We build small pick-and-place cells for light moulded and electronic parts. We need a pneumatic angular two-jaw gripper whose fingers fold right out of the way, so that the arm needs no extra stroke to clear the part.

1. Volume 8,000 a year. Parts and assembly should cost no more than 60 euros.
2. Each jaw swings 90 degrees, from parallel to straight out sideways. Parallel fingers must still squeeze after some wear.
3. It holds a 50 g part by friction, 20 mm from the jaw pivots. Each jaw closes with 75 N mm at 6 bar near parallel.
4. Air supply 2 to 8 bar through a 5/2 valve. The part may be released if air fails; our guards cover that.
5. Closed, at most 27 x 16 x 68 mm. Open, at most 62 mm across the jaws. At most 50 g.
6. With 5 g fingers at 6 bar, it opens within 50 ms and closes within 120 ms, with no metal-to-metal knock.
7. At rest, each jaw takes 30 N, and 0.8 N m about any axis, without damage.
8. The part sits within 0.2 mm of centre, 20 mm from the pivots.
9. Mounting: two M3 screws 15 mm apart on either broad face, or two M3 screws in the base at a pitch you choose. Each takes a 5 mm centring sleeve.
10. Fingers have a 6.5 mm wide land, two M2.5 screws 8 mm apart and a 2 mm dowel midway. They fit inside or outside the jaws.
11. Two M3 air fittings with 5.5 mm gaskets, both on one narrow side.
12. Our M3 Hall sensor must follow the whole swing. It senses along its own axis.
13. Indoors, 5 to 50 °C. No brass or bronze.
14. The mechanism is covered, in black with our blue stripe. Grippers are swapped whole, not repaired.
15. We are a small-parts machine shop with hand assembly. We cannot hone bores, and plastic moulds must be simple two-part tools without slides.

# The design

**What the grip asks for**

At 75 N mm, each jaw presses with 75 / 20 = 3.75 N. With a friction coefficient of 0.2, two jaws hold 2 x 0.2 x 3.75 = 1.5 N. A 50 g part weighs 0.49 N, so there is a factor of three for arm acceleration.

The hardest static case is 0.8 N m on one jaw, over ten times its closing torque. Air cannot hold that about the pivot. The jaw gives way to an end stop, and the parts must survive it.

**Turning a straight push into two swings**

One piston on the centre line drives both jaws, which keeps them in step. Its rod carries two pins, and each pin runs in a radial slot of a jaw's hub. The pin's path passes 3.5 mm from the pivot, so 90 degrees takes 2 x 3.5 x tan 45° = 7 mm of stroke. The effective lever is 3.5 / cos² 45° = 7 mm at both ends and 3.5 mm in mid-swing. The torque therefore peaks where the gripper grips.

| Choice | Option | Result |
|---|---|---|
| Linkage | rack and pinions, same stroke | pitch radius 7 / (π/2) = 4.46 mm; 20 N x 4.46 = 89 N mm before friction, so it needs 84% efficiency |
| | **pins in slots** | 20 N x 7 = 140 N mm, so 54% is enough |
| Bore | 8 mm | 80 N mm before friction; too little left for seals |
| | **10 mm** | 1 mm of wall to the mounting threads |
| | 12 mm | reaches 6 mm from centre, exactly where the M3 threads 15 mm apart begin |
| Fork guide | rod bush alone | 0.075 mm of side shift becomes 0.21 mm at the part |
| | **ground sides in a recess** | 0.0125 mm after anodising becomes 0.04 mm |

The pins run between the pivots, so pushing opens the jaws and pulling closes them. Closing loses the rod's area: 0.6 x π/4 x (10² − 3.92²) = 39.9 N, against 47.1 N opening. Pins outside the pivots would reverse this, but the fork would grow from 8.45 to about 22.5 mm wide. That leaves little of the 27 mm for guide walls and cover.

**Hubs that just miss each other**

The pivots are 12 mm apart and the hubs have a radius of 5.8 mm, which leaves 0.4 mm between the rims. At each end of the swing the drive pin's centre is 3.5 x √2 = 4.95 mm from the pivot, still 0.85 mm inside the rim, and 0.63 mm at the closed stop. A lever much over 4 mm would bring the contact out to the rim.

Each hub is 2.92 mm thick and turns between two cheeks 3 mm apart, which take sideways moments. The jaw's neck is 4 x 2.92 mm. Bent sideways by 0.8 N m, it sees 800 / (4 x 2.92² / 6) = 141 MPa. Even doubled by the fillet's notch effect, that is modest beside the tensile strength of about 1,250 MPa at 40 HRC. About the pivot, the drive pin takes 800 / 4.95 = 162 N.

**Squeezing past parallel, stopping softly**

The closed stop lies 0.3 mm beyond parallel. This gives 2.35 degrees, or 0.8 mm per finger at 20 mm, to take up wear and tolerances. Polyurethane buffers stop the piston at both ends. Orifice inserts of 0.26 mm (lower port) and 0.45 mm (upper port) set the speed.

**A cylinder without honing**

The bore narrows in steps from the base: 11, 10.6, 10, 9 and 5.6 mm, each with a lead-in. Seals therefore pass no sharp edge, and all the steps are cut from one side. The bore is finished by boring, then hard anodised. Brass and bronze are excluded, so the rod and piston run on acetal. Both moulded guides have 0.15 mm of play before anodising, for moulding scatter and warmth.

A 5 x 1 mm magnet in the piston's underside faces the sensor's thread in the end plug, so the field changes steadily with stroke. The base threads are 17 mm apart. At 15 mm, their sleeve seats would cut into the 11 mm mouth.

**A cover that must pass the jaws**

The cap comes down over the jaws' necks, so its slots are open at the rim. A separate blue band gives the stripe, and its tongues close those slots from below. Both snap on without screws. Their catches lie at the moulds' parting faces or open to the jaw slots, so no slides are needed.

**Pieces and how the cost aim shapes them**

At 16,000 jaws a year, milling each from bar would put long outline cuts into the 60 euros. Metal injection moulding forms the jaws and the fork, and only working faces, holes and threads are cut. The housing starts as extruded bar with its crowned sides already formed.

| Piece | Material | Process |
|---|---|---|
| Housing | aluminium 6061-T6 | sawn extrusion, milled from five sides, hard anodised |
| Jaws (2), drive fork | stainless steel 420 | metal injection moulded, cut while soft, hardened to 40 HRC, ground |
| Piston, end plug | aluminium 6061-T6 | turned |
| Band, cap | PA6 | injection moulded |
| Guide ring, rod bush | acetal | injection moulded, split |
| Buffers (2) | TPU, 90 Shore A | injection moulded |
| Bought | steel, nitrile, neodymium | four 2 mm dowels, three O-rings, retaining ring, two orifice inserts, magnet |

The cheeks and the fork's plates are too thin for press fits. The dowels slide into 2.02 mm holes and are bonded. They are also trapped: the pivot pins between a shoulder and the cap, the drive pins between the recess walls.

**Putting it together**

1. Press in the orifices. From the base, insert the rod seal and snap in the rod bush.
2. Bond the drive pins into the fork and lower it from above.
3. Dress the piston and screw it to the rod with thread locker. The recess stops the fork from turning.
4. Fit the end plug and retaining ring, then snap on the band.
5. Slide each jaw on to its drive pin and push in its pivot pin.
6. Open the jaws and snap on the cap. The 8.4 mm pads cannot pass its 3.2 mm slots when closed.

The gripper itself has no cables. The plug can be drawn out by its sensor thread, but the bonded piston makes seal changes impractical, which whole-unit exchange allows.

**Check against the brief**

| Need | Verdict |
|---|---|
| 1 Cost | not costed; moulded steel parts, extruded bar and snap fits serve it, but supplier prices and assembly time must be added up before release |
| 2 Swing | to be tested: 90 degrees each, once the air has squeezed the upper buffer by an estimated 0.1 mm; unsqueezed, 0.1 / 7 rad = 0.8 degrees are missing, and a thinner buffer must make up any shortfall; plus 2.35 degrees past parallel |
| 3 Torque, payload | to be tested: 140 N mm before friction must leave 75 |
| 4 Air | to be tested: 8 bar puts only 0.8 x 10 / 2 = 4 MPa on the 1 mm wall, but seal friction counts for more at 2 bar. There, a third of 75 N mm holds just 0.5 N, barely the part's weight, so the buyer must name the lowest pressure for carrying |
| 5 Size, mass | met: 24 x 14 x 60.9 mm, 55.7 mm at the widest point of the swing, 44 g |
| 6 Times, soft stops | to be tested: estimated 36 ms opening, 91 ms closing |
| 7 Static loads | to be tested: the neck has ample strength, and 30 N at mid-pad bends it with only 30 x 15 = 450 N mm, but moments about the pivot end in the buffers; their squeeze under 800 / 7 = 114 N plus the air's push must be worked out against the room under the cap's roof |
| 8 Centring | to be tested: the fork guide takes 0.04 mm; hole and slot tolerances add to it |
| 9, 10 Mounting, fingers | met: M3 at 15 and 17 mm with 5 mm seats; 6.55 mm channels on both faces of each pad, with M2.5 threads 8 mm apart and a 2 mm hole midway |
| 11 Ports | met: two M3 ports, with flats 6.2 mm wide inside their corner radius |
| 12 Sensor | to be tested: estimated 40 mT closed, falling to 3 mT open |
| 13 Environment | no brass or bronze: met; running at 50 °C to be tested |
| 14 Cover, exchange | met: black cap, blue band |
| 15 Shop limits | met: no honing, no slides in the plastic moulds |

Three weak spots stay open. Fingers over 5 g need throttled fittings, because a harder opening blow would drive the fork towards the cap's thin roof; the operating instructions must say so. Torque halves in mid-swing, so large parts are held more weakly; the buyer must name the widest part. Only 0.3 mm of metal separates the base sleeve seats from the cylinder's lead-in, before the edge breaks; the base pitch should grow to 17.5 mm, which would leave 0.55 mm.

design.py (build123d, millimetres) builds the pieces and their assembly, and ends with product, the parts list, where each made piece names the folder of its shop programs. Its other words: bodies: what moves as one, the first standing still; joins: how the copies of a body hold; joints: a tree, each at 0 in the pose drawn; flexible: thin and springy; stops: copies that meet at the end of a range; loops: pins that close a linkage; order: each copy with the way it comes from, and how far; show: about six seconds of the product at work; stands: false if it is held, hung or bolted down; mounted: what a wall, door or bench holds; along: threaded on before the wire is fixed; yearly: how many are made in a year; spec: the ratings, loads, sizes and flows of such a product; drives: what moves each axis; tools: tool points with their payload.

FILE: design.py
"""Pneumatic radial gripper: a 10 mm piston swings two jaws through 90 degrees each.

The piston rod ends in a fork that carries two pins, and each pin runs in a radial slot of a jaw's hub.
Air at the lower port opens the jaws, air at the upper port closes them.
"""
from functools import cache
from math import atan2, degrees, pi, radians, sqrt, tan

from build123d import *


# Outline shared by housing, band and cap
WIDTH, DEPTH = 24, 14
SIDE_R = 36  # crown of the narrow sides
CORNER_R = 0.3
EDGE = 0.2  # edge break
LEAD = 0.3  # lead-in of bores, spigots and shaft ends
DRAFT = 0.5
METAL_PLAY = 0.08  # of hubs and plug; the housing's hard anodising takes 0.025 of it
GUIDE_PLAY = 0.15  # of the moulded rod bush and guide ring, before anodising; with more, the piston's lands would touch the bore
MOULD_PLAY = 0.2  # across moulded diameters

# Threads: major diameter and pitch
M2_5, M3 = (2.5, 0.45), (3, 0.5)

# Linkage
PIVOT_X, PIVOT_Z = 6, 39.5
PIN_D, PIVOT_PIN_L, DRIVE_PIN_L = 2, 10, 8  # ISO 8734 dowels
PIN_HOLE_D = PIN_D + 0.02  # they slide in and are bonded, since cheeks and ears are too thin for a press fit
PIN_RUN_D = PIN_D + 0.03  # the jaw's bore and slot, which run on the pins
PILOT_D = 1.6  # runs on behind each reamed hole of the housing, and leaves it a shoulder
LEVER = 3.5  # from a pivot to the path of its drive pin
SWING = 90
STROKE = round(2 * LEVER * tan(radians(SWING / 2)), 3)
OVERTRAVEL = 0.3  # past parallel: outlasts backlash and tolerances, so that parallel fingers still squeeze
OVERSWING = degrees(atan2(STROKE / 2 + OVERTRAVEL, LEVER)) - SWING / 2
DRIVE_X, DRIVE_Z = PIVOT_X - LEVER, PIVOT_Z - STROKE / 2

# Housing
BODY_H = 30.8
NECK_L, NECK_W, NECK_CORNER_R, NECK_TOP, NECK_BEVEL = 17.5, 11.6, 1, 43.3, 1.5  # the cheeks under the cap
GUIDE_W = 3  # the slot between the cheeks guides the hubs
RECESS_X, RECESS_Y, RECESS_R, RECESS_FLOOR = 8.5, 9.2, 2.1, 27.7  # guides the fork, and shuts its pins in over the whole stroke
CATCH_W, CATCH_DEPTH = 1.3, 0.5  # grooves at the neck's foot, for the band's barbs
MOUNT_PITCH, MOUNT_Z = 15, 12.3  # M3 right through
SEAT_D, SEAT_DEPTH, SEAT_EDGE = 5, 1.2, 0.1
BASE_PITCH, BASE_THREAD, BASE_DRILL = 17, 5.5, 6.3  # M3 in the base
PORT_Y, PORT_Z = 2, (8.5, 24.5)  # M3 air ports: opening, closing
PORT_FLAT_W, PORT_FLAT_DEPTH, PORT_FLAT_R = 7, 0.5, 0.38  # a fitting's gasket seals here
PORT_THREAD, PORT_DRILL, PORT_PASSAGE = 3.5, 4.3, 8.1  # depths
THROTTLE_D, THROTTLE_L, THROTTLE_PRESS, THROTTLE_FLOOR = 2, 1.2, 0.02, 5.7  # an orifice insert at the bottom of each port
THROTTLE_BORES = (0.26, 0.45)  # lower, upper: at 6 bar the jaws open in 36 ms and close in 91
DRILL_POINT = 118
PORT_FACE = WIDTH / 2 - PORT_FLAT_DEPTH
NECK_Y = NECK_W / 2

# Cylinder: each step is narrower than the one below it, so that no seal crosses an edge on its way in
MOUTH_D, MOUTH_TOP = 11, 3.3
RING_GROOVE_D, RING_GROOVE_W, RING_Z = 11.4, 1.1, 1.4  # for a DIN 472 ring of 11 mm
RELIEF_D, RELIEF_TOP = 10.6, 9.1  # seats the plug, and keeps the piston seal off the lower port's passage
BORE_D, BORE_TOP = 10, 23.9  # the upper port's passage breaks cleanly through the roof, and leaves no skin
BUSH_SEAT_D, BUSH_Z, BUSH_L = 9, 23.6, 2
BUSH_GROOVE_D, BUSH_GROOVE_W = 9.7, 0.8  # at the seat's floor, for the bush's barbs
GLAND_D, GLAND_W = 5.6, 1.3  # open towards the bore, and closed by the bush
GLAND_Z = BUSH_Z + BUSH_L
ROD_HOLE_D = 4.3  # clears the rod
PLUG_LEAD, PISTON_LEAD, SHORT_LEAD = (0.2, 0.55), (0.3, 1.1), (0.1, 0.3)  # lead-ins of 15 to 20 degrees: across and along
STEPS = ((MOUTH_D, 0, MOUTH_TOP, PLUG_LEAD), (RELIEF_D, MOUTH_TOP, RELIEF_TOP, PLUG_LEAD), (BORE_D, RELIEF_TOP, BORE_TOP, PISTON_LEAD),
         (BUSH_SEAT_D, BORE_TOP, GLAND_Z, SHORT_LEAD), (GLAND_D, GLAND_Z, GLAND_Z + GLAND_W, SHORT_LEAD))

# Jaw, measured from its pivot
HUB_R, HUB_T, HUB_EDGE_R = 5.8, GUIDE_W - METAL_PLAY, 0.2
SHANK_T = 4  # between the two finger faces
PAD_W, PAD_FROM, PAD_TO, PAD_CHAMFER = 8.4, 7.5, 21.4, 0.3
CHANNEL_W, LIP_H = 6.55, 0.45  # locates a finger's land of 6.5 -0.03
FINGER_Z, FINGER_PITCH, FINGER_PIN_D = 15, 8, 2  # two M2.5 threads and a 2 H8 hole between them
FINGER_SINK_D, FINGER_PIN_SINK_D = 2.7, 2.2
NECK_FILLET, INNER_FILLET, OUTER_FILLET = 1.5, 1.8, 1
SLOT_FROM, SLOT_ANGLE = LEVER - 0.1, 180 + SWING / 2
HUB_CLEAR = 0.15  # round the rim; until its pin is in, the hub lies on the slot's floor and the band's tongue
GUIDE_FLOOR = PIVOT_Z - HUB_R - HUB_CLEAR

# Band and cap
COVER_INSET, COVER_CORNER_R = 0.1, 0.6
COVER_WALL, CAP_ROOF = 0.9, 0.7  # the roof is thinner, to clear the raised fork
BAND_H, COVER_PLAY = 2, MOULD_PLAY / 2
TONGUE_W, TONGUE_TOP, TONGUE_EDGE = 3, 4.4, 0.3
CAP_Z = BODY_H + BAND_H
CAP_H, CAP_ARCH_X, CAP_ARCH_Y = 13.3, 32, 22  # height, and the dome's two radii
CAP_BLEND = (5.7, 1.4)  # radius between dome and side, at the slot and at the broad face
CAP_EDGE_R = 0.5
CAP_SLOT_W, CAP_SLOT_FROM = 3.2, 4.9
CAP_RIB_T, CAP_RIB_X = 0.7, NECK_L / 2 + COVER_PLAY  # ribs and tongues reach in to the cheeks' ends
BARB_H, BARB_LAND, SNAP_PLAY = 0.5, 0.3, 0.1  # the band snaps on the neck, and the cap under the tongues
BAND_BARB_L, BAND_OPENING_L, BAND_OPENING_R = 6, 20.4, 0.4  # the barbs are short, so that the band's walls can bow over the neck
BAND_CATCH = CATCH_W - SNAP_PLAY  # top of the band's barbs, and underside of its tongues
HOOK_DROP, HOOK_TO = BAND_H - SNAP_PLAY, BAND_OPENING_L / 2 - COVER_PLAY  # four hooks hang from the cap's ribs
HOOK_CATCH = BAND_CATCH - SNAP_PLAY - BAND_H
KEY_W, KEY_DROP = 1.4, 1.5  # four keys stand inside the band, and keep the cap's walls from spreading

# Buffer: snaps on a beaded hub of piston or plug
BUFFER_D, BUFFER_T, BUFFER_LIP = 8, 1.6, 0.6
BUFFER_HUB_D, BEAD_D, BUFFER_HUB_H = 4.6, 5.2, 0.9
BUFFER_NOTCH_W, BUFFER_NOTCH_DEPTH = 0.8, 0.4  # let the air behind a seated buffer
BUFFER_SET, BUFFER_GIVE = 0.1, 0.3  # the air alone squeezes it so far, and the blow of two 5 g fingers so much further

# End plug and its ring
RING_T, RING_B, RING_LUG_D, RING_HOLE_D, RING_LUG_ANGLE = 1, 1.5, 2.9, 1.2, 33
PLUG_Z = RING_Z + RING_T
PLUG_D, PLUG_L = RELIEF_D - METAL_PLAY, 3.4
PLUG_FLOAT = 0.25  # the plug goes in past its place, so that the ring finds its groove; the air then holds it against the ring
PLUG_FLANGE_D, PLUG_FLANGE_T = MOUTH_D - METAL_PLAY, MOUTH_TOP - PLUG_Z - PLUG_FLOAT
PLUG_GROOVE_D, PLUG_GROOVE_W, PLUG_GROOVE_Z = 9, 1.3, 1.65
SENSOR_THREAD, SENSOR_DRILL = 2.8, 3.6  # M3 for the accessory Hall sensor, which faces the magnet along the axis

# Piston
PISTON_Z = PLUG_Z + PLUG_L + BUFFER_T + OVERTRAVEL
PISTON_D, PISTON_L = 9.7, BUSH_Z - STROKE + BUFFER_SET - BUFFER_T - PISTON_Z
PISTON_GROOVE_D, PISTON_GROOVE_W, PISTON_GROOVE_Z = 7.5, 2, 2.7
GUIDE_RING_D, GUIDE_RING_WALL, GUIDE_RING_T, GUIDE_RING_GAP = BORE_D - GUIDE_PLAY, 0.8, 1.4, 1
GUIDE_GROOVE_D, GUIDE_GROOVE_W, GUIDE_GROOVE_Z = GUIDE_RING_D - 2 * GUIDE_RING_WALL, 1.5, 5.3
STUD_L, STUD_RUN_OUT = 4.8, 1  # the rod's M2.5 stud, which has no relief groove
PISTON_TAP, PISTON_CORE, PISTON_ENTRY_D, PISTON_ENTRY_L = STUD_L + 0.7, STUD_L + 1.4, 2.8, STUD_RUN_OUT + 0.05
PISTON_TOP = PISTON_L + BUFFER_HUB_H
DRIVER_SLOT_W, DRIVER_SLOT_DEPTH = 1.2, 0.6
MAGNET_D, MAGNET_T, MAGNET_POCKET_D, MAGNET_POCKET_DEPTH = 5, 1, 5.1, 1.65  # the field at the sensor falls steadily from 40 mT closed to 3 open

# Fork and its rod
FORK_Z = RECESS_FLOOR + OVERTRAVEL + LEAD
FORK_PLAY = 0.05  # in the recess, and half of it after anodising: a gripped part stays centred within 0.04 at 20 mm
FORK_X, FORK_Y, FORK_GAP, FORK_BEVEL = RECESS_X - FORK_PLAY, 6.4, GUIDE_W + 0.15, 0.2
FORK_FLAT, FORK_EAR_R = RECESS_Y / 2 - RECESS_R, FORK_X / 2 - DRIVE_X
FORK_PIN_Z = DRIVE_Z - FORK_Z
BRIDGE_H = 2.2
ROD_D, ROD_L, ROD_ROOT_R = 3.92, FORK_Z - PISTON_Z - PISTON_TOP, 0.3
ROD_TAPER = (0.26, 1)  # across and along: begins inside the bore of the fitted rod seal

# Rod bush: sits on its ribs, between which the upper port's air passes
BUSH_BORE, BUSH_D, BUSH_RIBS, BUSH_RIB_W = ROD_D + GUIDE_PLAY, 7.2, 8, 1.4
BUSH_GAP_ANGLE = 55  # the split stays open while the barbs pass through the seat
BUSH_BARB_D, BUSH_CATCH = BUSH_GROOVE_D - SNAP_PLAY, BUSH_L - BUSH_GROOVE_W + SNAP_PLAY

# O-rings: bore and cord
ROD_SEAL, PISTON_SEAL, PLUG_SEAL = (3.7, 1), (7.2, 1.5), (8.5, 1)

# Ratings
BAR, BAR_MAX = 6, 8
CLOSING_N = BAR / 10 * pi / 4 * (BORE_D**2 - ROD_D**2)
JAW_TORQUE = 75  # N mm with which each jaw closes at 6 bar, near parallel; in mid-swing the lever is half as long
JAW_FORCE, JAW_MOMENT = 30, 800  # N and N mm that each jaw bears at rest

UP = (Align.CENTER, Align.CENTER, Align.MIN)
DOWN = (Align.CENTER, Align.CENTER, Align.MAX)


def sag(offset, radius):
    """How far an arc falls away from its crown at that offset."""
    return radius - sqrt(radius**2 - offset**2)


def outline(inset, corner):
    """The plan: flat front and rear, crowned sides."""
    crown, y = WIDTH / 2 - inset, DEPTH / 2 - inset
    x = crown - sag(y, SIDE_R - inset)
    with BuildSketch(mode=Mode.PRIVATE) as plan:
        with BuildLine():
            for side in (-1, 1):
                Line((-x, side * y), (x, side * y))
                ThreePointArc((side * x, -y), (side * crown, 0), (side * x, y))
        make_face()
        fillet(plan.vertices(), corner)
    return plan.sketch


def drilled(d, depth):
    """A blind hole down from z = 0, with the drill's point."""
    with BuildPart(mode=Mode.PRIVATE) as hole:
        with BuildSketch(Plane.XZ):
            Polygon((0, 0), (0, -depth - d / 2 / tan(radians(DRILL_POINT / 2))), (d / 2, -depth), (d / 2, 0), align=None)
        revolve(axis=Axis.Z)
    return hole.part


def tapped(thread, length, depth):
    """A blind thread down from z = 0, in its deeper core hole."""
    d, pitch = thread
    with BuildPart(mode=Mode.PRIVATE) as hole:
        Cylinder(d / 2, length, align=DOWN)
        add(drilled(d - pitch, depth))
    return hole.part


def annulus(outer, inner, thickness):
    with BuildPart(mode=Mode.PRIVATE) as ring:
        Cylinder(outer / 2, thickness, align=UP)
        Hole(inner / 2)
    return ring.part


def circles(part, d, z):
    """The round edges of that diameter about the Z axis at height z."""
    return [e for e in part.edges().filter_by(GeomType.CIRCLE) if abs(2 * e.radius - d) < 1e-3 and (e.arc_center - Vector(0, 0, z)).length < 1e-3]


def port_flat():
    """The U-shaped hollow round a port, up from its floor, which blends into its wall."""
    with BuildPart(mode=Mode.PRIVATE) as flat:
        with BuildSketch():
            SlotCenterPoint((DEPTH / 2, 0), (0, 0), PORT_FLAT_W)
        extrude(amount=2 * PORT_FLAT_DEPTH)
        fillet(flat.edges().group_by(Axis.Z)[0], PORT_FLAT_R)
    return flat.part


def make_housing():
    front, rear, base = Plane.XZ.offset(DEPTH / 2), Plane.ZX.offset(DEPTH / 2), Plane.YX
    seats = [Location(Plane(origin=(side * MOUNT_PITCH / 2, face.origin.Y, MOUNT_Z), z_dir=face.z_dir)) for face in (front, rear) for side in (-1, 1)]
    feet = [Location(Plane(origin=(side * BASE_PITCH / 2, 0, 0), z_dir=base.z_dir)) for side in (-1, 1)]
    ports = [Plane(origin=(-PORT_FACE, PORT_Y, z), x_dir=(0, 1, 0), z_dir=(-1, 0, 0)) for z in PORT_Z]
    with BuildPart() as housing:
        extrude(outline(0, CORNER_R), BODY_H)
        chamfer(housing.edges().filter_by(Plane.XY), EDGE)

        # Neck, parted into two cheeks
        with BuildSketch(Plane.XY.offset(BODY_H)):
            RectangleRounded(NECK_L, NECK_W, NECK_CORNER_R)
        extrude(amount=NECK_TOP - BODY_H)
        with BuildSketch(Plane.XZ):
            with GridLocations(NECK_L, 0, 2, 1), Locations((0, NECK_TOP)):
                RegularPolygon(NECK_BEVEL, 4)
        extrude(amount=DEPTH / 2, both=True, mode=Mode.SUBTRACT)
        with Locations((0, 0, GUIDE_FLOOR)):
            Box(WIDTH, GUIDE_W, NECK_TOP, align=UP, mode=Mode.SUBTRACT)
        with BuildSketch(Plane.XY.offset(RECESS_FLOOR)):
            RectangleRounded(RECESS_X, RECESS_Y, RECESS_R)
        extrude(amount=NECK_TOP, mode=Mode.SUBTRACT)
        top = housing.edges().filter_by(Plane.XY).group_by(Axis.Z)[-1]
        chamfer([e for e in top if abs(abs(e.center().Y) - NECK_Y) < 1e-3 or abs(e.center().Y) < RECESS_Y / 2 + 1e-3 and abs(e.center().X) < PIVOT_X + 1], LEAD)
        with Locations((0, 0, BODY_H)), GridLocations(0, NECK_W, 1, 2):
            Box(WIDTH, 2 * CATCH_DEPTH, CATCH_W, align=UP, mode=Mode.SUBTRACT)
        # Each pivot pin stops on a shoulder in the rear cheek, and the cap shuts it in
        with Locations(Plane.XZ.offset(NECK_Y)), Locations((-PIVOT_X, PIVOT_Z), (PIVOT_X, PIVOT_Z)):
            CounterBoreHole(PILOT_D / 2, PIN_HOLE_D / 2, NECK_Y + PIVOT_PIN_L / 2, NECK_W)
            Cone(PIN_HOLE_D / 2 - LEAD, PIN_HOLE_D / 2 + LEAD, 2 * LEAD, align=DOWN, mode=Mode.SUBTRACT)

        # Cylinder, with the rod's passage and the grooves for retaining ring and bush
        steps = [corner for d, start, end, (across, along) in STEPS for corner in ((d / 2 + across, start), (d / 2, start + along), (d / 2, end))]
        passage = [(ROD_HOLE_D / 2, GLAND_Z + GLAND_W), (ROD_HOLE_D / 2, RECESS_FLOOR - LEAD), (ROD_HOLE_D / 2 + LEAD, RECESS_FLOOR)]
        with BuildSketch(Plane.XZ):
            Polygon((0, 0), *steps, *passage, (0, RECESS_FLOOR), align=None)
        revolve(axis=Axis.Z, mode=Mode.SUBTRACT)
        with Locations((0, 0, RING_Z)):
            Cylinder(RING_GROOVE_D / 2, RING_GROOVE_W, align=UP, mode=Mode.SUBTRACT)
        with Locations((0, 0, GLAND_Z)):
            Cylinder(BUSH_GROOVE_D / 2, BUSH_GROOVE_W, align=DOWN, mode=Mode.SUBTRACT)

        # Mounting threads and their centring seats
        with Locations(Plane.XZ), Locations((-MOUNT_PITCH / 2, MOUNT_Z), (MOUNT_PITCH / 2, MOUNT_Z)):
            Cylinder(M3[0] / 2, DEPTH, mode=Mode.SUBTRACT)
        with Locations(*feet):
            add(tapped(M3, BASE_THREAD, BASE_DRILL), mode=Mode.SUBTRACT)
        with Locations(*seats, *feet):
            Cylinder(SEAT_D / 2, SEAT_DEPTH, align=DOWN, mode=Mode.SUBTRACT)
            Cone(SEAT_D / 2 - SEAT_EDGE, SEAT_D / 2 + SEAT_EDGE, 2 * SEAT_EDGE, align=DOWN, mode=Mode.SUBTRACT)

        # Air ports: a flat that runs out to the rear, the thread, the throttle's seat, and the passage into the cylinder
        with Locations(*ports):
            add(port_flat(), mode=Mode.SUBTRACT)
            add(tapped(M3, PORT_THREAD, PORT_DRILL), mode=Mode.SUBTRACT)
            CounterBoreHole(PILOT_D / 2, THROTTLE_D / 2, THROTTLE_FLOOR, PORT_PASSAGE)
            Cone(M3[0] / 2 - SEAT_EDGE, M3[0] / 2 + SEAT_EDGE, 2 * SEAT_EDGE, align=DOWN, mode=Mode.SUBTRACT)
    return housing.part


def jaw_side():
    """The jaw seen along its pivot: the hub, blended into the shank."""
    with BuildSketch(mode=Mode.PRIVATE) as side:
        Circle(HUB_R)
        Rectangle(SHANK_T, PAD_TO, align=Align.MIN)
        for x, radius in ((0, INNER_FILLET), (SHANK_T, OUTER_FILLET)):
            fillet(side.vertices().sort_by_distance((x, sqrt(HUB_R**2 - x**2)))[0], radius)
    return side.sketch


def jaw_face(hub_t):
    """The jaw seen along its finger screws: the thin hub widens into the pad."""
    with BuildSketch(mode=Mode.PRIVATE) as face:
        with Locations((0, PAD_FROM)):
            pad = Rectangle(PAD_W, PAD_TO - PAD_FROM, align=(Align.CENTER, Align.MIN))
            Rectangle(hub_t, PAD_FROM + 2 * HUB_R, align=(Align.CENTER, Align.MAX))
        chamfer([v for v in face.vertices() if abs(abs(v.X) - PAD_W / 2) < 1e-3], PAD_CHAMFER)
        fillet([v for v in face.vertices() if abs(abs(v.X) - hub_t / 2) < 1e-3 and v.Y > 0], NECK_FILLET)
    return face.sketch


def make_jaw(face_stock=0, slot_stock=0, hole_stock=0):
    """The finished jaw; with stock on the hub's faces, in the slot and in the holes, its moulded blank."""
    hub_t, bore = HUB_T + 2 * face_stock, PIN_RUN_D - 2 * hole_stock
    screw_hole = M2_5[0] - (M2_5[1] + 2 * hole_stock if hole_stock else 0)
    finger_faces = [Plane(origin=(x, 0, FINGER_Z), x_dir=(0, 0, 1), z_dir=(way, 0, 0)) for x, way in ((0, -1), (SHANK_T, 1))]
    with BuildPart() as jaw:
        extrude(Plane.XZ * jaw_side(), PAD_W, both=True)
        extrude(Plane.YZ * jaw_face(hub_t), 2 * HUB_R, both=True, mode=Mode.INTERSECT)
        fillet([e for e in jaw.edges().filter_by(GeomType.CIRCLE) if abs(e.radius - HUB_R) < 1e-3], HUB_EDGE_R)
        # A lip stands along each edge of both finger faces
        with BuildSketch(Plane.YZ.offset(-LIP_H)):
            add(jaw_face(hub_t))
            Rectangle(CHANNEL_W, 2 * PAD_TO, mode=Mode.SUBTRACT)
        extrude(amount=SHANK_T + 2 * LIP_H)
        with Locations(*finger_faces):
            CounterSinkHole(FINGER_PIN_D / 2 - hole_stock, FINGER_PIN_SINK_D / 2, SHANK_T, 90)
            with GridLocations(FINGER_PITCH, 0, 2, 1):
                CounterSinkHole(screw_hole / 2, FINGER_SINK_D / 2, SHANK_T, 90)
        with Locations(Plane.XZ.offset(hub_t / 2), Plane.ZX.offset(hub_t / 2)):
            CounterSinkHole(bore / 2, PIN_RUN_D / 2 + EDGE + face_stock, hub_t, 90)
        # The drive pin's slot is radial, and open at the rim
        with BuildSketch(Plane.XZ):
            with PolarLocations(SLOT_FROM + HUB_R / 2, 1, SLOT_ANGLE):
                SlotCenterToCenter(HUB_R, PIN_RUN_D - 2 * slot_stock)
        extrude(amount=hub_t, both=True, mode=Mode.SUBTRACT)
    return jaw.part


def cap_section(y, wall, roof):
    """The cap across its broad face at depth y: leaning sides, blended into the dome."""
    half = WIDTH / 2 - COVER_INSET - sag(y, SIDE_R) - wall
    crown = CAP_H - sag(y, CAP_ARCH_Y) - roof
    along = (sqrt(y**2 + 1) - CAP_SLOT_W / 2) / (DEPTH / 2 - CAP_SLOT_W / 2)
    blend = CAP_BLEND[0] + (CAP_BLEND[1] - CAP_BLEND[0]) * along - wall / 2
    lean = tan(radians(DRAFT))
    foot, top = half + lean, half - CAP_H * lean
    shoulder = crown - sag(top, CAP_ARCH_X)
    with BuildSketch(Plane.XZ.offset(-y), mode=Mode.PRIVATE) as section:
        with BuildLine():
            Polyline((-top, shoulder), (-foot, -1), (foot, -1), (top, shoulder))
            ThreePointArc((top, shoulder), (0, crown), (-top, shoulder))
        make_face()
        fillet(section.vertices().group_by(Axis.Y)[-1], blend)
    return section.sketch


@cache
def cap_body(wall=0, roof=0):
    """The cap as a solid; with wall and roof, the room inside it."""
    half = DEPTH / 2 - COVER_INSET - wall
    lean = 2 * CAP_H * tan(radians(DRAFT))
    with BuildPart(mode=Mode.PRIVATE) as body:
        loft([cap_section((half + EDGE) * k / 4, wall, roof) for k in range(-4, 5)])
        with BuildSketch(Plane.YZ):
            Polygon((-half, 0), (half, 0), (half - lean, 2 * CAP_H), (lean - half, 2 * CAP_H), align=None)
        extrude(amount=WIDTH, both=True, mode=Mode.INTERSECT)
        fillet([e for e in body.edges() if abs(e.center().Y) > half - EDGE and e.center().Z > 1], CAP_EDGE_R)
    return body.part


def barbs(wall, catch):
    """Two barbs that face each other from walls at -wall and wall: a ramp below, a land, and a square catch on top."""
    with BuildSketch(mode=Mode.PRIVATE) as pair:
        Polygon((wall, 0), (wall, catch), (wall - BARB_H, catch), (wall - BARB_H, catch - BARB_LAND), align=None)
        mirror(about=Plane.YZ)
    return Plane.YZ * pair.sketch


def rib_foot():
    """Where the ribs' drafted inner edges reach the cap's rim."""
    return CAP_RIB_X + CAP_H * tan(radians(DRAFT))


def cap_barbs():
    """The barbs of the four hooks, which face each other under the jaw slots."""
    pair = Pos(HOOK_TO, 0, -HOOK_DROP) * barbs(CAP_SLOT_W / 2, HOOK_CATCH + HOOK_DROP)
    with BuildPart(mode=Mode.PRIVATE) as pairs:
        extrude(pair, HOOK_TO - rib_foot(), dir=(-1, 0, 0))
        mirror(about=Plane.YZ)
    return pairs.part


def cap_slots():
    """The two jaw slots, which widen from the rim upwards by their draft."""
    with BuildPart(mode=Mode.PRIVATE) as slots:
        with BuildSketch() as plan:
            with GridLocations(2 * CAP_SLOT_FROM + WIDTH / 2, 0, 2, 1):
                RectangleRounded(WIDTH / 2, CAP_SLOT_W, EDGE)
        extrude(plan.sketch, CAP_H + 1, taper=-DRAFT)
        extrude(plan.sketch, HOOK_CATCH)
    return slots.part


def cap_openings():
    """The jaw slots, and the room that the hubs take under the roof."""
    with BuildPart(mode=Mode.PRIVATE) as openings:
        add(cap_slots())
        with BuildSketch(Plane.XZ):
            with Locations((0, PIVOT_Z - CAP_Z)), GridLocations(2 * PIVOT_X, 0, 2, 1):
                Circle(HUB_R + MOULD_PLAY)
            Rectangle(2 * PIVOT_X, 2 * CAP_H, mode=Mode.INTERSECT)
        extrude(amount=CAP_SLOT_W / 2, both=True)
    return openings.part


def cap_ribs():
    """Ribs line the jaw slots and run on into the hooks; a rib in each corner carries a key. All locate the cap on the cheeks' ends."""
    slot, key = CAP_SLOT_W / 2, NECK_Y - KEY_W
    with BuildPart(mode=Mode.PRIVATE) as ribs:
        for length, y, width in ((WIDTH / 2 - rib_foot(), slot, CAP_RIB_T), (CAP_RIB_T, key, DEPTH / 2 - key)):
            with BuildSketch(), Locations((rib_foot(), y)):
                Rectangle(length, width, align=Align.MIN)
            extrude(amount=CAP_H, taper=-DRAFT)
        # A slit, hidden by the tongue, frees each hook from the end wall
        with Locations((HOOK_TO, 0, 0)):
            Box(WIDTH, 2 * (slot + 2 * CAP_RIB_T), TONGUE_TOP - BAND_H, align=(Align.MIN, Align.CENTER, Align.MIN), mode=Mode.SUBTRACT)
        mirror(about=Plane.XZ)
        mirror(about=Plane.YZ)
    return ribs.part


def cap_feet():
    """What stands below the cap's rim: the hooks' lower ends and the keys."""
    with BuildPart(mode=Mode.PRIVATE) as feet:
        with Locations((rib_foot(), NECK_Y - KEY_W, -KEY_DROP)):
            Box(CAP_RIB_T, KEY_W, KEY_DROP, align=Align.MIN)
        chamfer(feet.edges().group_by(Axis.Z)[0].sort_by(Axis.Y)[-1], BARB_H)
        with Locations((rib_foot(), CAP_SLOT_W / 2, -HOOK_DROP)):
            Box(HOOK_TO - rib_foot(), CAP_RIB_T, HOOK_DROP, align=Align.MIN)
        mirror(about=Plane.XZ)
        mirror(about=Plane.YZ)
        add(cap_barbs())
    return feet.part


def cap_room():
    """All that is hollow under the cap."""
    with BuildPart(mode=Mode.PRIVATE) as room:
        add(cap_body(COVER_WALL, CAP_ROOF))
        add(cap_ribs(), mode=Mode.SUBTRACT)
    return room.part


def make_cap():
    with BuildPart() as cap:
        add(cap_body())
        add(cap_room(), mode=Mode.SUBTRACT)
        add(cap_openings(), mode=Mode.SUBTRACT)
        add(cap_feet())
    return cap.part


def make_band():
    plan = outline(COVER_INSET, COVER_CORNER_R)
    with BuildPart() as band:
        # Two tongues close the cap's slots and run in under the hubs; the cap's hooks catch beneath them
        with BuildSketch(Plane.XY.offset(BAND_CATCH)):
            add(plan)
            Rectangle(WIDTH, TONGUE_W, mode=Mode.INTERSECT)
            Rectangle(2 * CAP_RIB_X, DEPTH, mode=Mode.SUBTRACT)
        extrude(amount=TONGUE_TOP - BAND_CATCH)
        fillet([e for e in band.edges().group_by(Axis.Z)[-1] if abs(e.center().X) > WIDTH / 2 - 2 * EDGE], TONGUE_EDGE)
        with BuildSketch(Plane.XZ):
            with Locations((0, PIVOT_Z - BODY_H)), GridLocations(2 * PIVOT_X, 0, 2, 1):
                Circle(HUB_R + HUB_CLEAR + COVER_PLAY)
        extrude(amount=TONGUE_W, both=True, mode=Mode.SUBTRACT)
        with BuildSketch():
            add(plan)
            RectangleRounded(BAND_OPENING_L, NECK_W + 2 * COVER_PLAY, BAND_OPENING_R, mode=Mode.SUBTRACT)
        extrude(amount=BAND_H)
        extrude(barbs(NECK_Y + COVER_PLAY, BAND_CATCH), BAND_BARB_L / 2, both=True)
    return band.part


def fork_plan(stock):
    """The fork from above: two guide faces, bevelled where the recess is round."""
    x, flat = FORK_X / 2, FORK_FLAT - stock * (FORK_Y / 2 - FORK_FLAT) / FORK_BEVEL
    with BuildSketch(mode=Mode.PRIVATE) as plan:
        Polygon((0, -FORK_Y / 2), (x - FORK_BEVEL, -FORK_Y / 2), (x + stock, -flat), (x + stock, flat), (x - FORK_BEVEL, FORK_Y / 2), (0, FORK_Y / 2), align=None)
        mirror(about=Plane.YZ)
    return plan.sketch


def make_drive_fork(stock=0):
    """Two plates astride the hubs, in one piece with the piston rod; with stock on guide faces, rod and stud, the moulded blank, which has no pin holes."""
    r, stud, end = ROD_D / 2 + stock, M2_5[0] / 2 + stock, -ROD_L - STUD_L
    with BuildPart() as fork:
        with BuildSketch(Plane.XZ) as plate:
            Rectangle(FORK_X + 2 * stock, FORK_PIN_Z + FORK_EAR_R, align=(Align.CENTER, Align.MIN))
            fillet(plate.vertices().group_by(Axis.Y)[-1], FORK_EAR_R + stock)
        extrude(amount=FORK_Y / 2, both=True)
        extrude(fork_plan(stock), 2 * FORK_PIN_Z, dir=(0, 0, 1), mode=Mode.INTERSECT)
        with BuildSketch(Plane.XZ) as rod:
            Polygon((0, end), (M2_5[0] / 2 - LEAD, end), (stud, end + LEAD + stock), (stud, -ROD_L - stock), (r - ROD_TAPER[0], -ROD_L - stock),
                    (r, ROD_TAPER[1] - ROD_L), (r, 0), (FORK_FLAT, 0), (FORK_FLAT, BRIDGE_H), (0, BRIDGE_H), align=None)
            fillet(rod.vertices().sort_by_distance((r, 0))[0], ROD_ROOT_R)
        revolve(axis=Axis.Z)
        # Between the plates only a bridge is left, which fits the wedge between the hubs
        with BuildSketch(Plane.XZ):
            with Locations((0, BRIDGE_H)):
                Rectangle(WIDTH, 2 * FORK_PIN_Z, align=(Align.CENTER, Align.MIN))
            with Locations((0, PIVOT_Z - STROKE - BUFFER_GIVE - FORK_Z)), GridLocations(2 * PIVOT_X, 0, 2, 1):
                Circle(HUB_R + HUB_CLEAR)
        extrude(amount=FORK_GAP / 2, both=True, mode=Mode.SUBTRACT)
        if not stock:
            with Locations(Plane.XZ.offset(FORK_Y / 2)), Locations((-DRIVE_X, FORK_PIN_Z), (DRIVE_X, FORK_PIN_Z)):
                CounterSinkHole(PIN_HOLE_D / 2, PIN_HOLE_D / 2 + EDGE, FORK_Y, 90)
    return fork.part


def buffer_hub():
    """The beaded hub that holds a buffer, up from z = 0."""
    with BuildPart(mode=Mode.PRIVATE) as hub:
        Cylinder(BUFFER_HUB_D / 2, BUFFER_LIP, align=UP)
        with Locations((0, 0, BUFFER_LIP)):
            Cylinder(BEAD_D / 2, BUFFER_HUB_H - BUFFER_LIP, align=UP)
        chamfer(circles(hub, BEAD_D, BUFFER_HUB_H), SEAT_EDGE)
    return hub.part


def make_piston():
    with BuildPart() as piston:
        Cylinder(PISTON_D / 2, PISTON_L, align=UP)
        chamfer(circles(piston, PISTON_D, 0), LEAD)
        chamfer(circles(piston, PISTON_D, PISTON_L), EDGE)
        for d, width, z in ((PISTON_GROOVE_D, PISTON_GROOVE_W, PISTON_GROOVE_Z), (GUIDE_GROOVE_D, GUIDE_GROOVE_W, GUIDE_GROOVE_Z)):
            with Locations((0, 0, z)):
                add(annulus(BORE_D, d, width), mode=Mode.SUBTRACT)
        with Locations((0, 0, PISTON_L)):
            add(buffer_hub())
        # The thread is blind, so no air passes through the piston
        with Locations((0, 0, PISTON_TOP)):
            add(drilled(PISTON_ENTRY_D, PISTON_ENTRY_L), mode=Mode.SUBTRACT)
            CounterBoreHole((M2_5[0] - M2_5[1]) / 2, M2_5[0] / 2, PISTON_TAP, PISTON_CORE)
        # The magnet lies deeper than the screwdriver slot
        Cylinder(MAGNET_POCKET_D / 2, MAGNET_POCKET_DEPTH, align=UP, mode=Mode.SUBTRACT)
        Box(BORE_D, DRIVER_SLOT_W, DRIVER_SLOT_DEPTH, align=UP, mode=Mode.SUBTRACT)
    return piston.part


def make_guide_ring():
    """Split, so that it springs over the piston's land and sits tight on its groove's floor."""
    with BuildPart() as ring:
        add(annulus(GUIDE_RING_D, GUIDE_GROOVE_D, GUIDE_RING_T))
        chamfer(circles(ring, GUIDE_RING_D, GUIDE_RING_T), EDGE)
        Box(BORE_D, GUIDE_RING_GAP, GUIDE_RING_T, align=(Align.MAX, Align.CENTER, Align.MIN), mode=Mode.SUBTRACT)
    return ring.part


def make_rod_bush():
    """Split, so that it closes to pass its seat and springs out into the groove; once the rod is in, it cannot close again."""
    bore, seat, barb = BUSH_BORE / 2, BUSH_SEAT_D / 2, BUSH_BARB_D / 2
    with BuildPart() as bush:
        with BuildSketch(Plane.XZ):
            Polygon((bore, 0), (seat, 0), (seat, BUSH_CATCH), (barb, BUSH_CATCH), (barb, BUSH_CATCH + SEAT_EDGE), (seat, BUSH_L),
                    (bore + SEAT_EDGE, BUSH_L), (bore, BUSH_L - EDGE), align=None)
        revolve(axis=Axis.Z)
        with BuildSketch():
            Circle(BUSH_D / 2)
            with PolarLocations(BUSH_D / 2, BUSH_RIBS):
                Rectangle(BUSH_D / 2, BUSH_RIB_W)
            reach = BORE_D * tan(radians(BUSH_GAP_ANGLE / 2))
            Polygon((0, 0), (-BORE_D, reach), (-BORE_D, -reach), align=None, mode=Mode.SUBTRACT)
        extrude(amount=BUSH_L, mode=Mode.INTERSECT)
    return bush.part


def make_buffer():
    with BuildPart() as buffer:
        Cylinder(BUFFER_D / 2, BUFFER_T, align=UP)
        with Locations((0, 0, BUFFER_T)):
            CounterBoreHole(BUFFER_HUB_D / 2, (BEAD_D + COVER_PLAY) / 2, BUFFER_T - BUFFER_LIP, BUFFER_T)
            Box(BORE_D, BUFFER_NOTCH_W, BUFFER_NOTCH_DEPTH, align=DOWN, mode=Mode.SUBTRACT)
    return buffer.part


def make_end_plug():
    r, flange, (across, along) = PLUG_D / 2, PLUG_FLANGE_D / 2, PLUG_LEAD
    with BuildPart() as plug:
        # While the ring is fitted, the flange's cone stops on the lead-in of the plug's seat
        with BuildSketch(Plane.XZ):
            Polygon((0, 0), (flange, 0), (flange, PLUG_FLANGE_T), (flange - across, PLUG_FLANGE_T + along), (r, PLUG_L - EDGE), (r - EDGE, PLUG_L), (0, PLUG_L), align=None)
        revolve(axis=Axis.Z)
        with Locations((0, 0, PLUG_GROOVE_Z)):
            add(annulus(MOUTH_D, PLUG_GROOVE_D, PLUG_GROOVE_W), mode=Mode.SUBTRACT)
        with Locations((0, 0, PLUG_L)):
            add(buffer_hub())
        # The plug is also gripped, and drawn out, by the sensor's thread
        with Locations(Plane.YX):
            CounterBoreHole((M3[0] - M3[1]) / 2, M3[0] / 2, SENSOR_THREAD, SENSOR_DRILL)
    return plug.part


def make_retaining_ring():
    lug_r = MOUTH_D / 2 - RING_LUG_D / 2 - EDGE
    lugs = dict(count=2, start_angle=90 - RING_LUG_ANGLE, angular_range=2 * RING_LUG_ANGLE, endpoint=True)
    with BuildPart() as ring:
        with BuildSketch():
            Circle(RING_GROOVE_D / 2)
            Circle(RING_GROOVE_D / 2 - RING_B, mode=Mode.SUBTRACT)
            reach = MOUTH_D * tan(radians(RING_LUG_ANGLE))
            Polygon((0, 0), (reach, MOUTH_D), (-reach, MOUTH_D), align=None, mode=Mode.SUBTRACT)
            with PolarLocations(lug_r, **lugs):
                Circle(RING_LUG_D / 2)
                Circle(RING_HOLE_D / 2, mode=Mode.SUBTRACT)
        extrude(amount=RING_T)
    return ring.part


def make_magnet():
    with BuildPart() as magnet:
        Cylinder(MAGNET_D / 2, MAGNET_T, align=UP)
        chamfer(magnet.edges().filter_by(GeomType.CIRCLE), SEAT_EDGE)
    return magnet.part


def make_throttle(bore):
    with BuildPart() as throttle:
        add(annulus(THROTTLE_D + THROTTLE_PRESS, bore, THROTTLE_L))
        chamfer(circles(throttle, THROTTLE_D + THROTTLE_PRESS, 0), SEAT_EDGE)
    return throttle.part


def make_dowel(length):
    with BuildPart() as dowel:
        Cylinder(PIN_D / 2, length, align=UP)
        chamfer(dowel.edges().filter_by(GeomType.CIRCLE), EDGE)
    return dowel.part


def make_o_ring(bore, cord):
    with BuildPart() as ring:
        Torus((bore + cord) / 2, cord / 2)
    return ring.part

if __name__ == "__main__":
    jaw, buffer, pivot_pin, drive_pin = make_jaw(), make_buffer(), make_dowel(PIVOT_PIN_L), make_dowel(DRIVE_PIN_L)
    assembly = Compound(children=[
        Location((0, 0, 0)) * make_housing(),  # Housing-1
        Location((0, 0, BODY_H)) * make_band(),  # Band-1
        Location((0, 0, CAP_Z)) * make_cap(),  # Cap-1
        Location((-PIVOT_X, 0, PIVOT_Z), (0, 0, 180)) * jaw,  # Jaw-1
        Location((PIVOT_X, 0, PIVOT_Z)) * jaw,  # Jaw-2
        *[Location((side * PIVOT_X, PIVOT_PIN_L / 2, PIVOT_Z), (90, 0, 0)) * pivot_pin for side in (-1, 1)],  # Pivot pin
        Location((0, 0, FORK_Z)) * make_drive_fork(),  # Drive fork-1
        *[Location((side * DRIVE_X, DRIVE_PIN_L / 2, DRIVE_Z), (90, 0, 0)) * drive_pin for side in (-1, 1)],  # Drive pin
        Location((0, 0, GLAND_Z + GLAND_W / 2)) * make_o_ring(*ROD_SEAL),  # Rod seal-1
        Location((0, 0, BUSH_Z)) * make_rod_bush(),  # Rod bush-1
        Location((THROTTLE_FLOOR - PORT_FACE, PORT_Y, PORT_Z[0]), (0, -90, 0)) * make_throttle(THROTTLE_BORES[0]),  # Lower throttle-1
        Location((THROTTLE_FLOOR - PORT_FACE, PORT_Y, PORT_Z[1]), (0, -90, 0)) * make_throttle(THROTTLE_BORES[1]),  # Upper throttle-1
        *[Location((0, 0, z)) * buffer for z in (PISTON_Z + PISTON_L, PLUG_Z + PLUG_L)],  # Buffer
        Location((0, 0, PISTON_Z + MAGNET_POCKET_DEPTH - MAGNET_T)) * make_magnet(),  # Magnet-1
        Location((0, 0, PISTON_Z + GUIDE_GROOVE_Z + (GUIDE_GROOVE_W - GUIDE_RING_T) / 2)) * make_guide_ring(),  # Guide ring-1
        Location((0, 0, PISTON_Z)) * make_piston(),  # Piston-1
        Location((0, 0, PISTON_Z + PISTON_GROOVE_Z + PISTON_GROOVE_W / 2)) * make_o_ring(*PISTON_SEAL),  # Piston seal-1
        Location((0, 0, PLUG_Z)) * make_end_plug(),  # End plug-1
        Location((0, 0, PLUG_Z + PLUG_GROOVE_Z + PLUG_GROOVE_W / 2)) * make_o_ring(*PLUG_SEAL),  # Plug seal-1
        Location((0, 0, RING_Z)) * make_retaining_ring(),  # Retaining ring-1
    ])


def thread(size, male, start, end):
    return {"male": male, "d": size[0], "pitch": size[1], "from": [0, 0, start], "to": [0, 0, end]}


def o_ring(size):
    return {"bought": f"ORING {size[0]}x{size[1]}", "material": "rubber NBR", "finish": "black rubber"}


def dowel(length):
    return {"bought": f"hardened and ground dowel pin ISO 8734 {PIN_D} m6 x {length}", "material": "bearing steel 100Cr6", "finish": "steel"}


def throttle(bore):
    return {"bought": f"press-in orifice insert {THROTTLE_D} x {THROTTLE_L}, bore {bore}", "material": "stainless steel 303", "finish": "stainless steel"}


SIDES = (("left jaw", "Jaw-1", -1), ("right jaw", "Jaw-2", 1))
PAD_X, PAD_Z = PIVOT_X + SHANK_T / 2, PIVOT_Z + FINGER_Z

# The gripper has no electrics. The host's 5/2 valve feeds one port with 2 to 8 bar and vents the other;
# fingers over 5 g want throttled fittings. The host's Hall sensor is screwed into the end plug, and reads the piston's magnet.
product = {
    "name": "Pneumatic radial gripper, 10 mm piston, 180 degrees",
    "yearly": 8000,
    "pieces": {
        "Housing": {"folder": "housing", "material": "aluminium 6061-T6", "finish": "aluminium"},
        "Band": {"folder": "band", "material": "PA6", "finish": "#0089d0 plastic"},
        "Cap": {"folder": "cap", "material": "PA6", "finish": "#3a3b3b plastic"},
        "Jaw": {"folder": "jaw", "material": "stainless steel 420", "finish": "stainless steel"},
        "Drive fork": {"folder": "drive_fork", "material": "stainless steel 420", "finish": "stainless steel",
                       "threads": [thread(M2_5, True, -ROD_L - STUD_L, -ROD_L - STUD_RUN_OUT)]},
        "Piston": {"folder": "piston", "material": "aluminium 6061-T6", "finish": "aluminium",
                   "threads": [thread(M2_5, False, PISTON_TOP - PISTON_ENTRY_L, PISTON_TOP - PISTON_TAP)]},
        "Guide ring": {"folder": "guide_ring", "material": "acetal (POM)", "finish": "white plastic", "flexible": True},
        "Rod bush": {"folder": "rod_bush", "material": "acetal (POM)", "finish": "white plastic"},
        "Buffer": {"folder": "buffer", "material": "TPU", "finish": "#d9b45a plastic"},
        "End plug": {"folder": "end_plug", "material": "aluminium 6061-T6", "finish": "aluminium"},
        "Pivot pin": dowel(PIVOT_PIN_L),
        "Drive pin": dowel(DRIVE_PIN_L),
        "Rod seal": o_ring(ROD_SEAL),
        "Piston seal": o_ring(PISTON_SEAL),
        "Plug seal": o_ring(PLUG_SEAL),
        "Lower throttle": throttle(THROTTLE_BORES[0]),
        "Upper throttle": throttle(THROTTLE_BORES[1]),
        "Magnet": {"bought": f"MAGNET {MAGNET_D}x{MAGNET_T}", "finish": "nickel"},
        "Retaining ring": {"bought": f"circlip for bores DIN 472 {MOUTH_D} x {RING_T}", "material": "spring steel", "finish": "blackened steel", "flexible": True},
    },
    "bodies": {
        "housing": ["Housing-1"],
        "piston": ["Piston-1", "Piston seal-1", "Guide ring-1", "Magnet-1", "Buffer-1", "Drive fork-1", "Drive pin-1", "Drive pin-2"],
        **{name: [copy] for name, copy, _ in SIDES},
    },
    "joins": [
        # Retaining compound on the pins and the magnet, and high-strength thread locker in the piston
        ["Pivot pin-1", "Housing-1", "glue"], ["Pivot pin-2", "Housing-1", "glue"],
        ["Drive pin-1", "Drive fork-1", "glue"], ["Drive pin-2", "Drive fork-1", "glue"],
        ["Magnet-1", "Piston-1", "glue"], ["Piston-1", "Drive fork-1", "glue"],
        ["Lower throttle-1", "Housing-1", "press"], ["Upper throttle-1", "Housing-1", "press"],
        ["Rod bush-1", "Housing-1", "snap"], ["Guide ring-1", "Piston-1", "snap"], ["Buffer-1", "Piston-1", "snap"], ["Buffer-2", "End plug-1", "snap"],
        ["Band-1", "Housing-1", "snap"], ["Cap-1", "Band-1", "snap"], ["Retaining ring-1", "Housing-1", "snap"],
    ],
    "joints": [
        {"name": "stroke", "type": "slide", "on": "housing", "moves": "piston", "at": [0, 0, GLAND_Z], "axis": [0, 0, 1], "range": [-OVERTRAVEL, STROKE]},
        *[{"name": name, "type": "hinge", "on": "housing", "moves": name, "at": [side * PIVOT_X, 0, PIVOT_Z], "axis": [0, side, 0], "range": [-OVERSWING, SWING]}
          for name, _, side in SIDES],
    ],
    "loops": [{"type": "slot", "between": [name, "piston"], "at": [side * DRIVE_X, 0, DRIVE_Z], "axis": [0, 1, 0], "along": [side * LEVER, 0, STROKE / 2]}
              for name, _, side in SIDES],
    "stops": [
        {"joint": "stroke", "at": -OVERTRAVEL, "between": ["Piston-1", "Buffer-2"]},
        {"joint": "stroke", "at": STROKE, "between": ["Buffer-1", "Rod bush-1"]},
    ],
    # Rated: the rod side at 6 bar. Peak: the same at 8 bar.
    "drives": [{"joint": "stroke", "by": ["Housing-1", "Piston-1"], "rated": round(CLOSING_N), "peak": round(CLOSING_N * BAR_MAX / BAR), "speed": 200}],
    "tools": [{"on": "Jaw-2", "at": [PIVOT_X, 0, PAD_Z], "payload_kg": 0.05}],
    "order": [
        {"put": ["Housing-1"]},
        {"put": ["Lower throttle-1", "Upper throttle-1"], "from": [-1, 0, 0], "travel": 8},
        # Bore, gland and seals get a film of NBR-safe pneumatic grease; recess, cheeks, pins and slots a heavy-duty grease
        {"put": ["Rod seal-1"], "from": [0, 0, -1], "travel": 28},
        {"put": ["Rod bush-1"], "from": [0, 0, -1], "travel": 27},
        {"group": "fork", "steps": [
            {"put": ["Drive fork-1"]},
            {"put": ["Drive pin-1", "Drive pin-2"], "from": [0, -1, 0], "travel": 9}]},
        {"put": ["@fork"], "from": [0, 0, 1], "travel": 33},
        {"group": "piston", "steps": [
            {"put": ["Piston-1"]},
            {"put": ["Magnet-1"], "from": [0, 0, -1], "travel": 3},
            {"put": ["Piston seal-1"], "from": [0, 0, -1], "travel": 6},
            {"put": ["Guide ring-1"], "from": [0, 0, 1], "travel": 4},
            {"put": ["Buffer-1"], "from": [0, 0, 1], "travel": 2}]},
        # Screwed by its slot against the rod's shoulder, with 0.25 N m; the recess keeps the fork from turning
        {"put": ["@piston"], "from": [0, 0, -1], "travel": 18},
        {"group": "plug", "steps": [
            {"put": ["End plug-1"]},
            {"put": ["Plug seal-1"], "from": [0, 0, 1], "travel": 4},
            {"put": ["Buffer-2"], "from": [0, 0, 1], "travel": 2}]},
        {"put": ["@plug"], "from": [0, 0, -1], "travel": 9},
        {"put": ["Retaining ring-1"], "from": [0, 0, -1], "travel": 5},
        {"put": ["Band-1"], "from": [0, 0, 1], "travel": 15},
        # One jaw at a time slides on to its drive pin until its hub lies on the slot's floor, and is held while its pivot pin is pushed in
        *[step for k, (_, copy, side) in enumerate(SIDES, 1) for step in (
            {"put": [copy], "from": [side, 0, 1], "travel": 14},
            {"put": [f"Pivot pin-{k}"], "from": [0, -1, 0], "travel": 12})],
        {"put": ["Cap-1"], "from": [0, 0, 1], "travel": 30},
    ],
    "show": [
        {"move": {"stroke": STROKE}, "seconds": 1.5},
        {"move": {"stroke": 0}, "seconds": 1.5},
        {"move": {"stroke": STROKE}, "seconds": 1},
        {"move": {"stroke": -OVERTRAVEL}, "seconds": 1.5},
        {"move": {"stroke": 0}, "seconds": 0.5},
    ],
    "stands": False,
    "mounted": ["Housing-1"],
    "spec": {
        "size": [WIDTH, DEPTH, PIVOT_Z + PAD_TO],
        "grams": 44,
        "mates": [["Housing-1", "M3"], ["Housing-1", f"holes {MOUNT_PITCH}"], ["End plug-1", "M3"], *[[copy, mate] for _, copy, _ in SIDES for mate in ("M2.5", f"holes {FINGER_PITCH}")]],
        "work": [{"drive": "stroke", "by": "fluid", "out": name, "travel": SWING, "newtons": JAW_TORQUE, "rated": round(CLOSING_N)} for name, _, _ in SIDES],
        "loads": [
            {"in": "Housing-1", "bar": BAR_MAX},
            {"on": "Jaw-2", "newtons": JAW_FORCE, "way": [0, 0, -1], "at": [PAD_X, 0, PAD_Z]},
            {"on": "Jaw-1", "newtons": round(JAW_MOMENT / FINGER_Z), "way": [0, 1, 0], "at": [-PAD_X, 0, PAD_Z]},
            {"joint": "right jaw", "newton_metres": JAW_MOMENT / 1000},
        ],
        # From each port, through its throttle, to its end of the bore
        "flows": [{"of": "air", "bar": BAR_MAX, "in": [1 - PORT_FACE, PORT_Y, z], "out": out, "bore": bore}
                  for z, bore, out in zip(PORT_Z, THROTTLE_BORES, ([0, 0, PISTON_Z], [0, BUFFER_D / 2, BUSH_Z - STROKE / 2]))],
    },
}
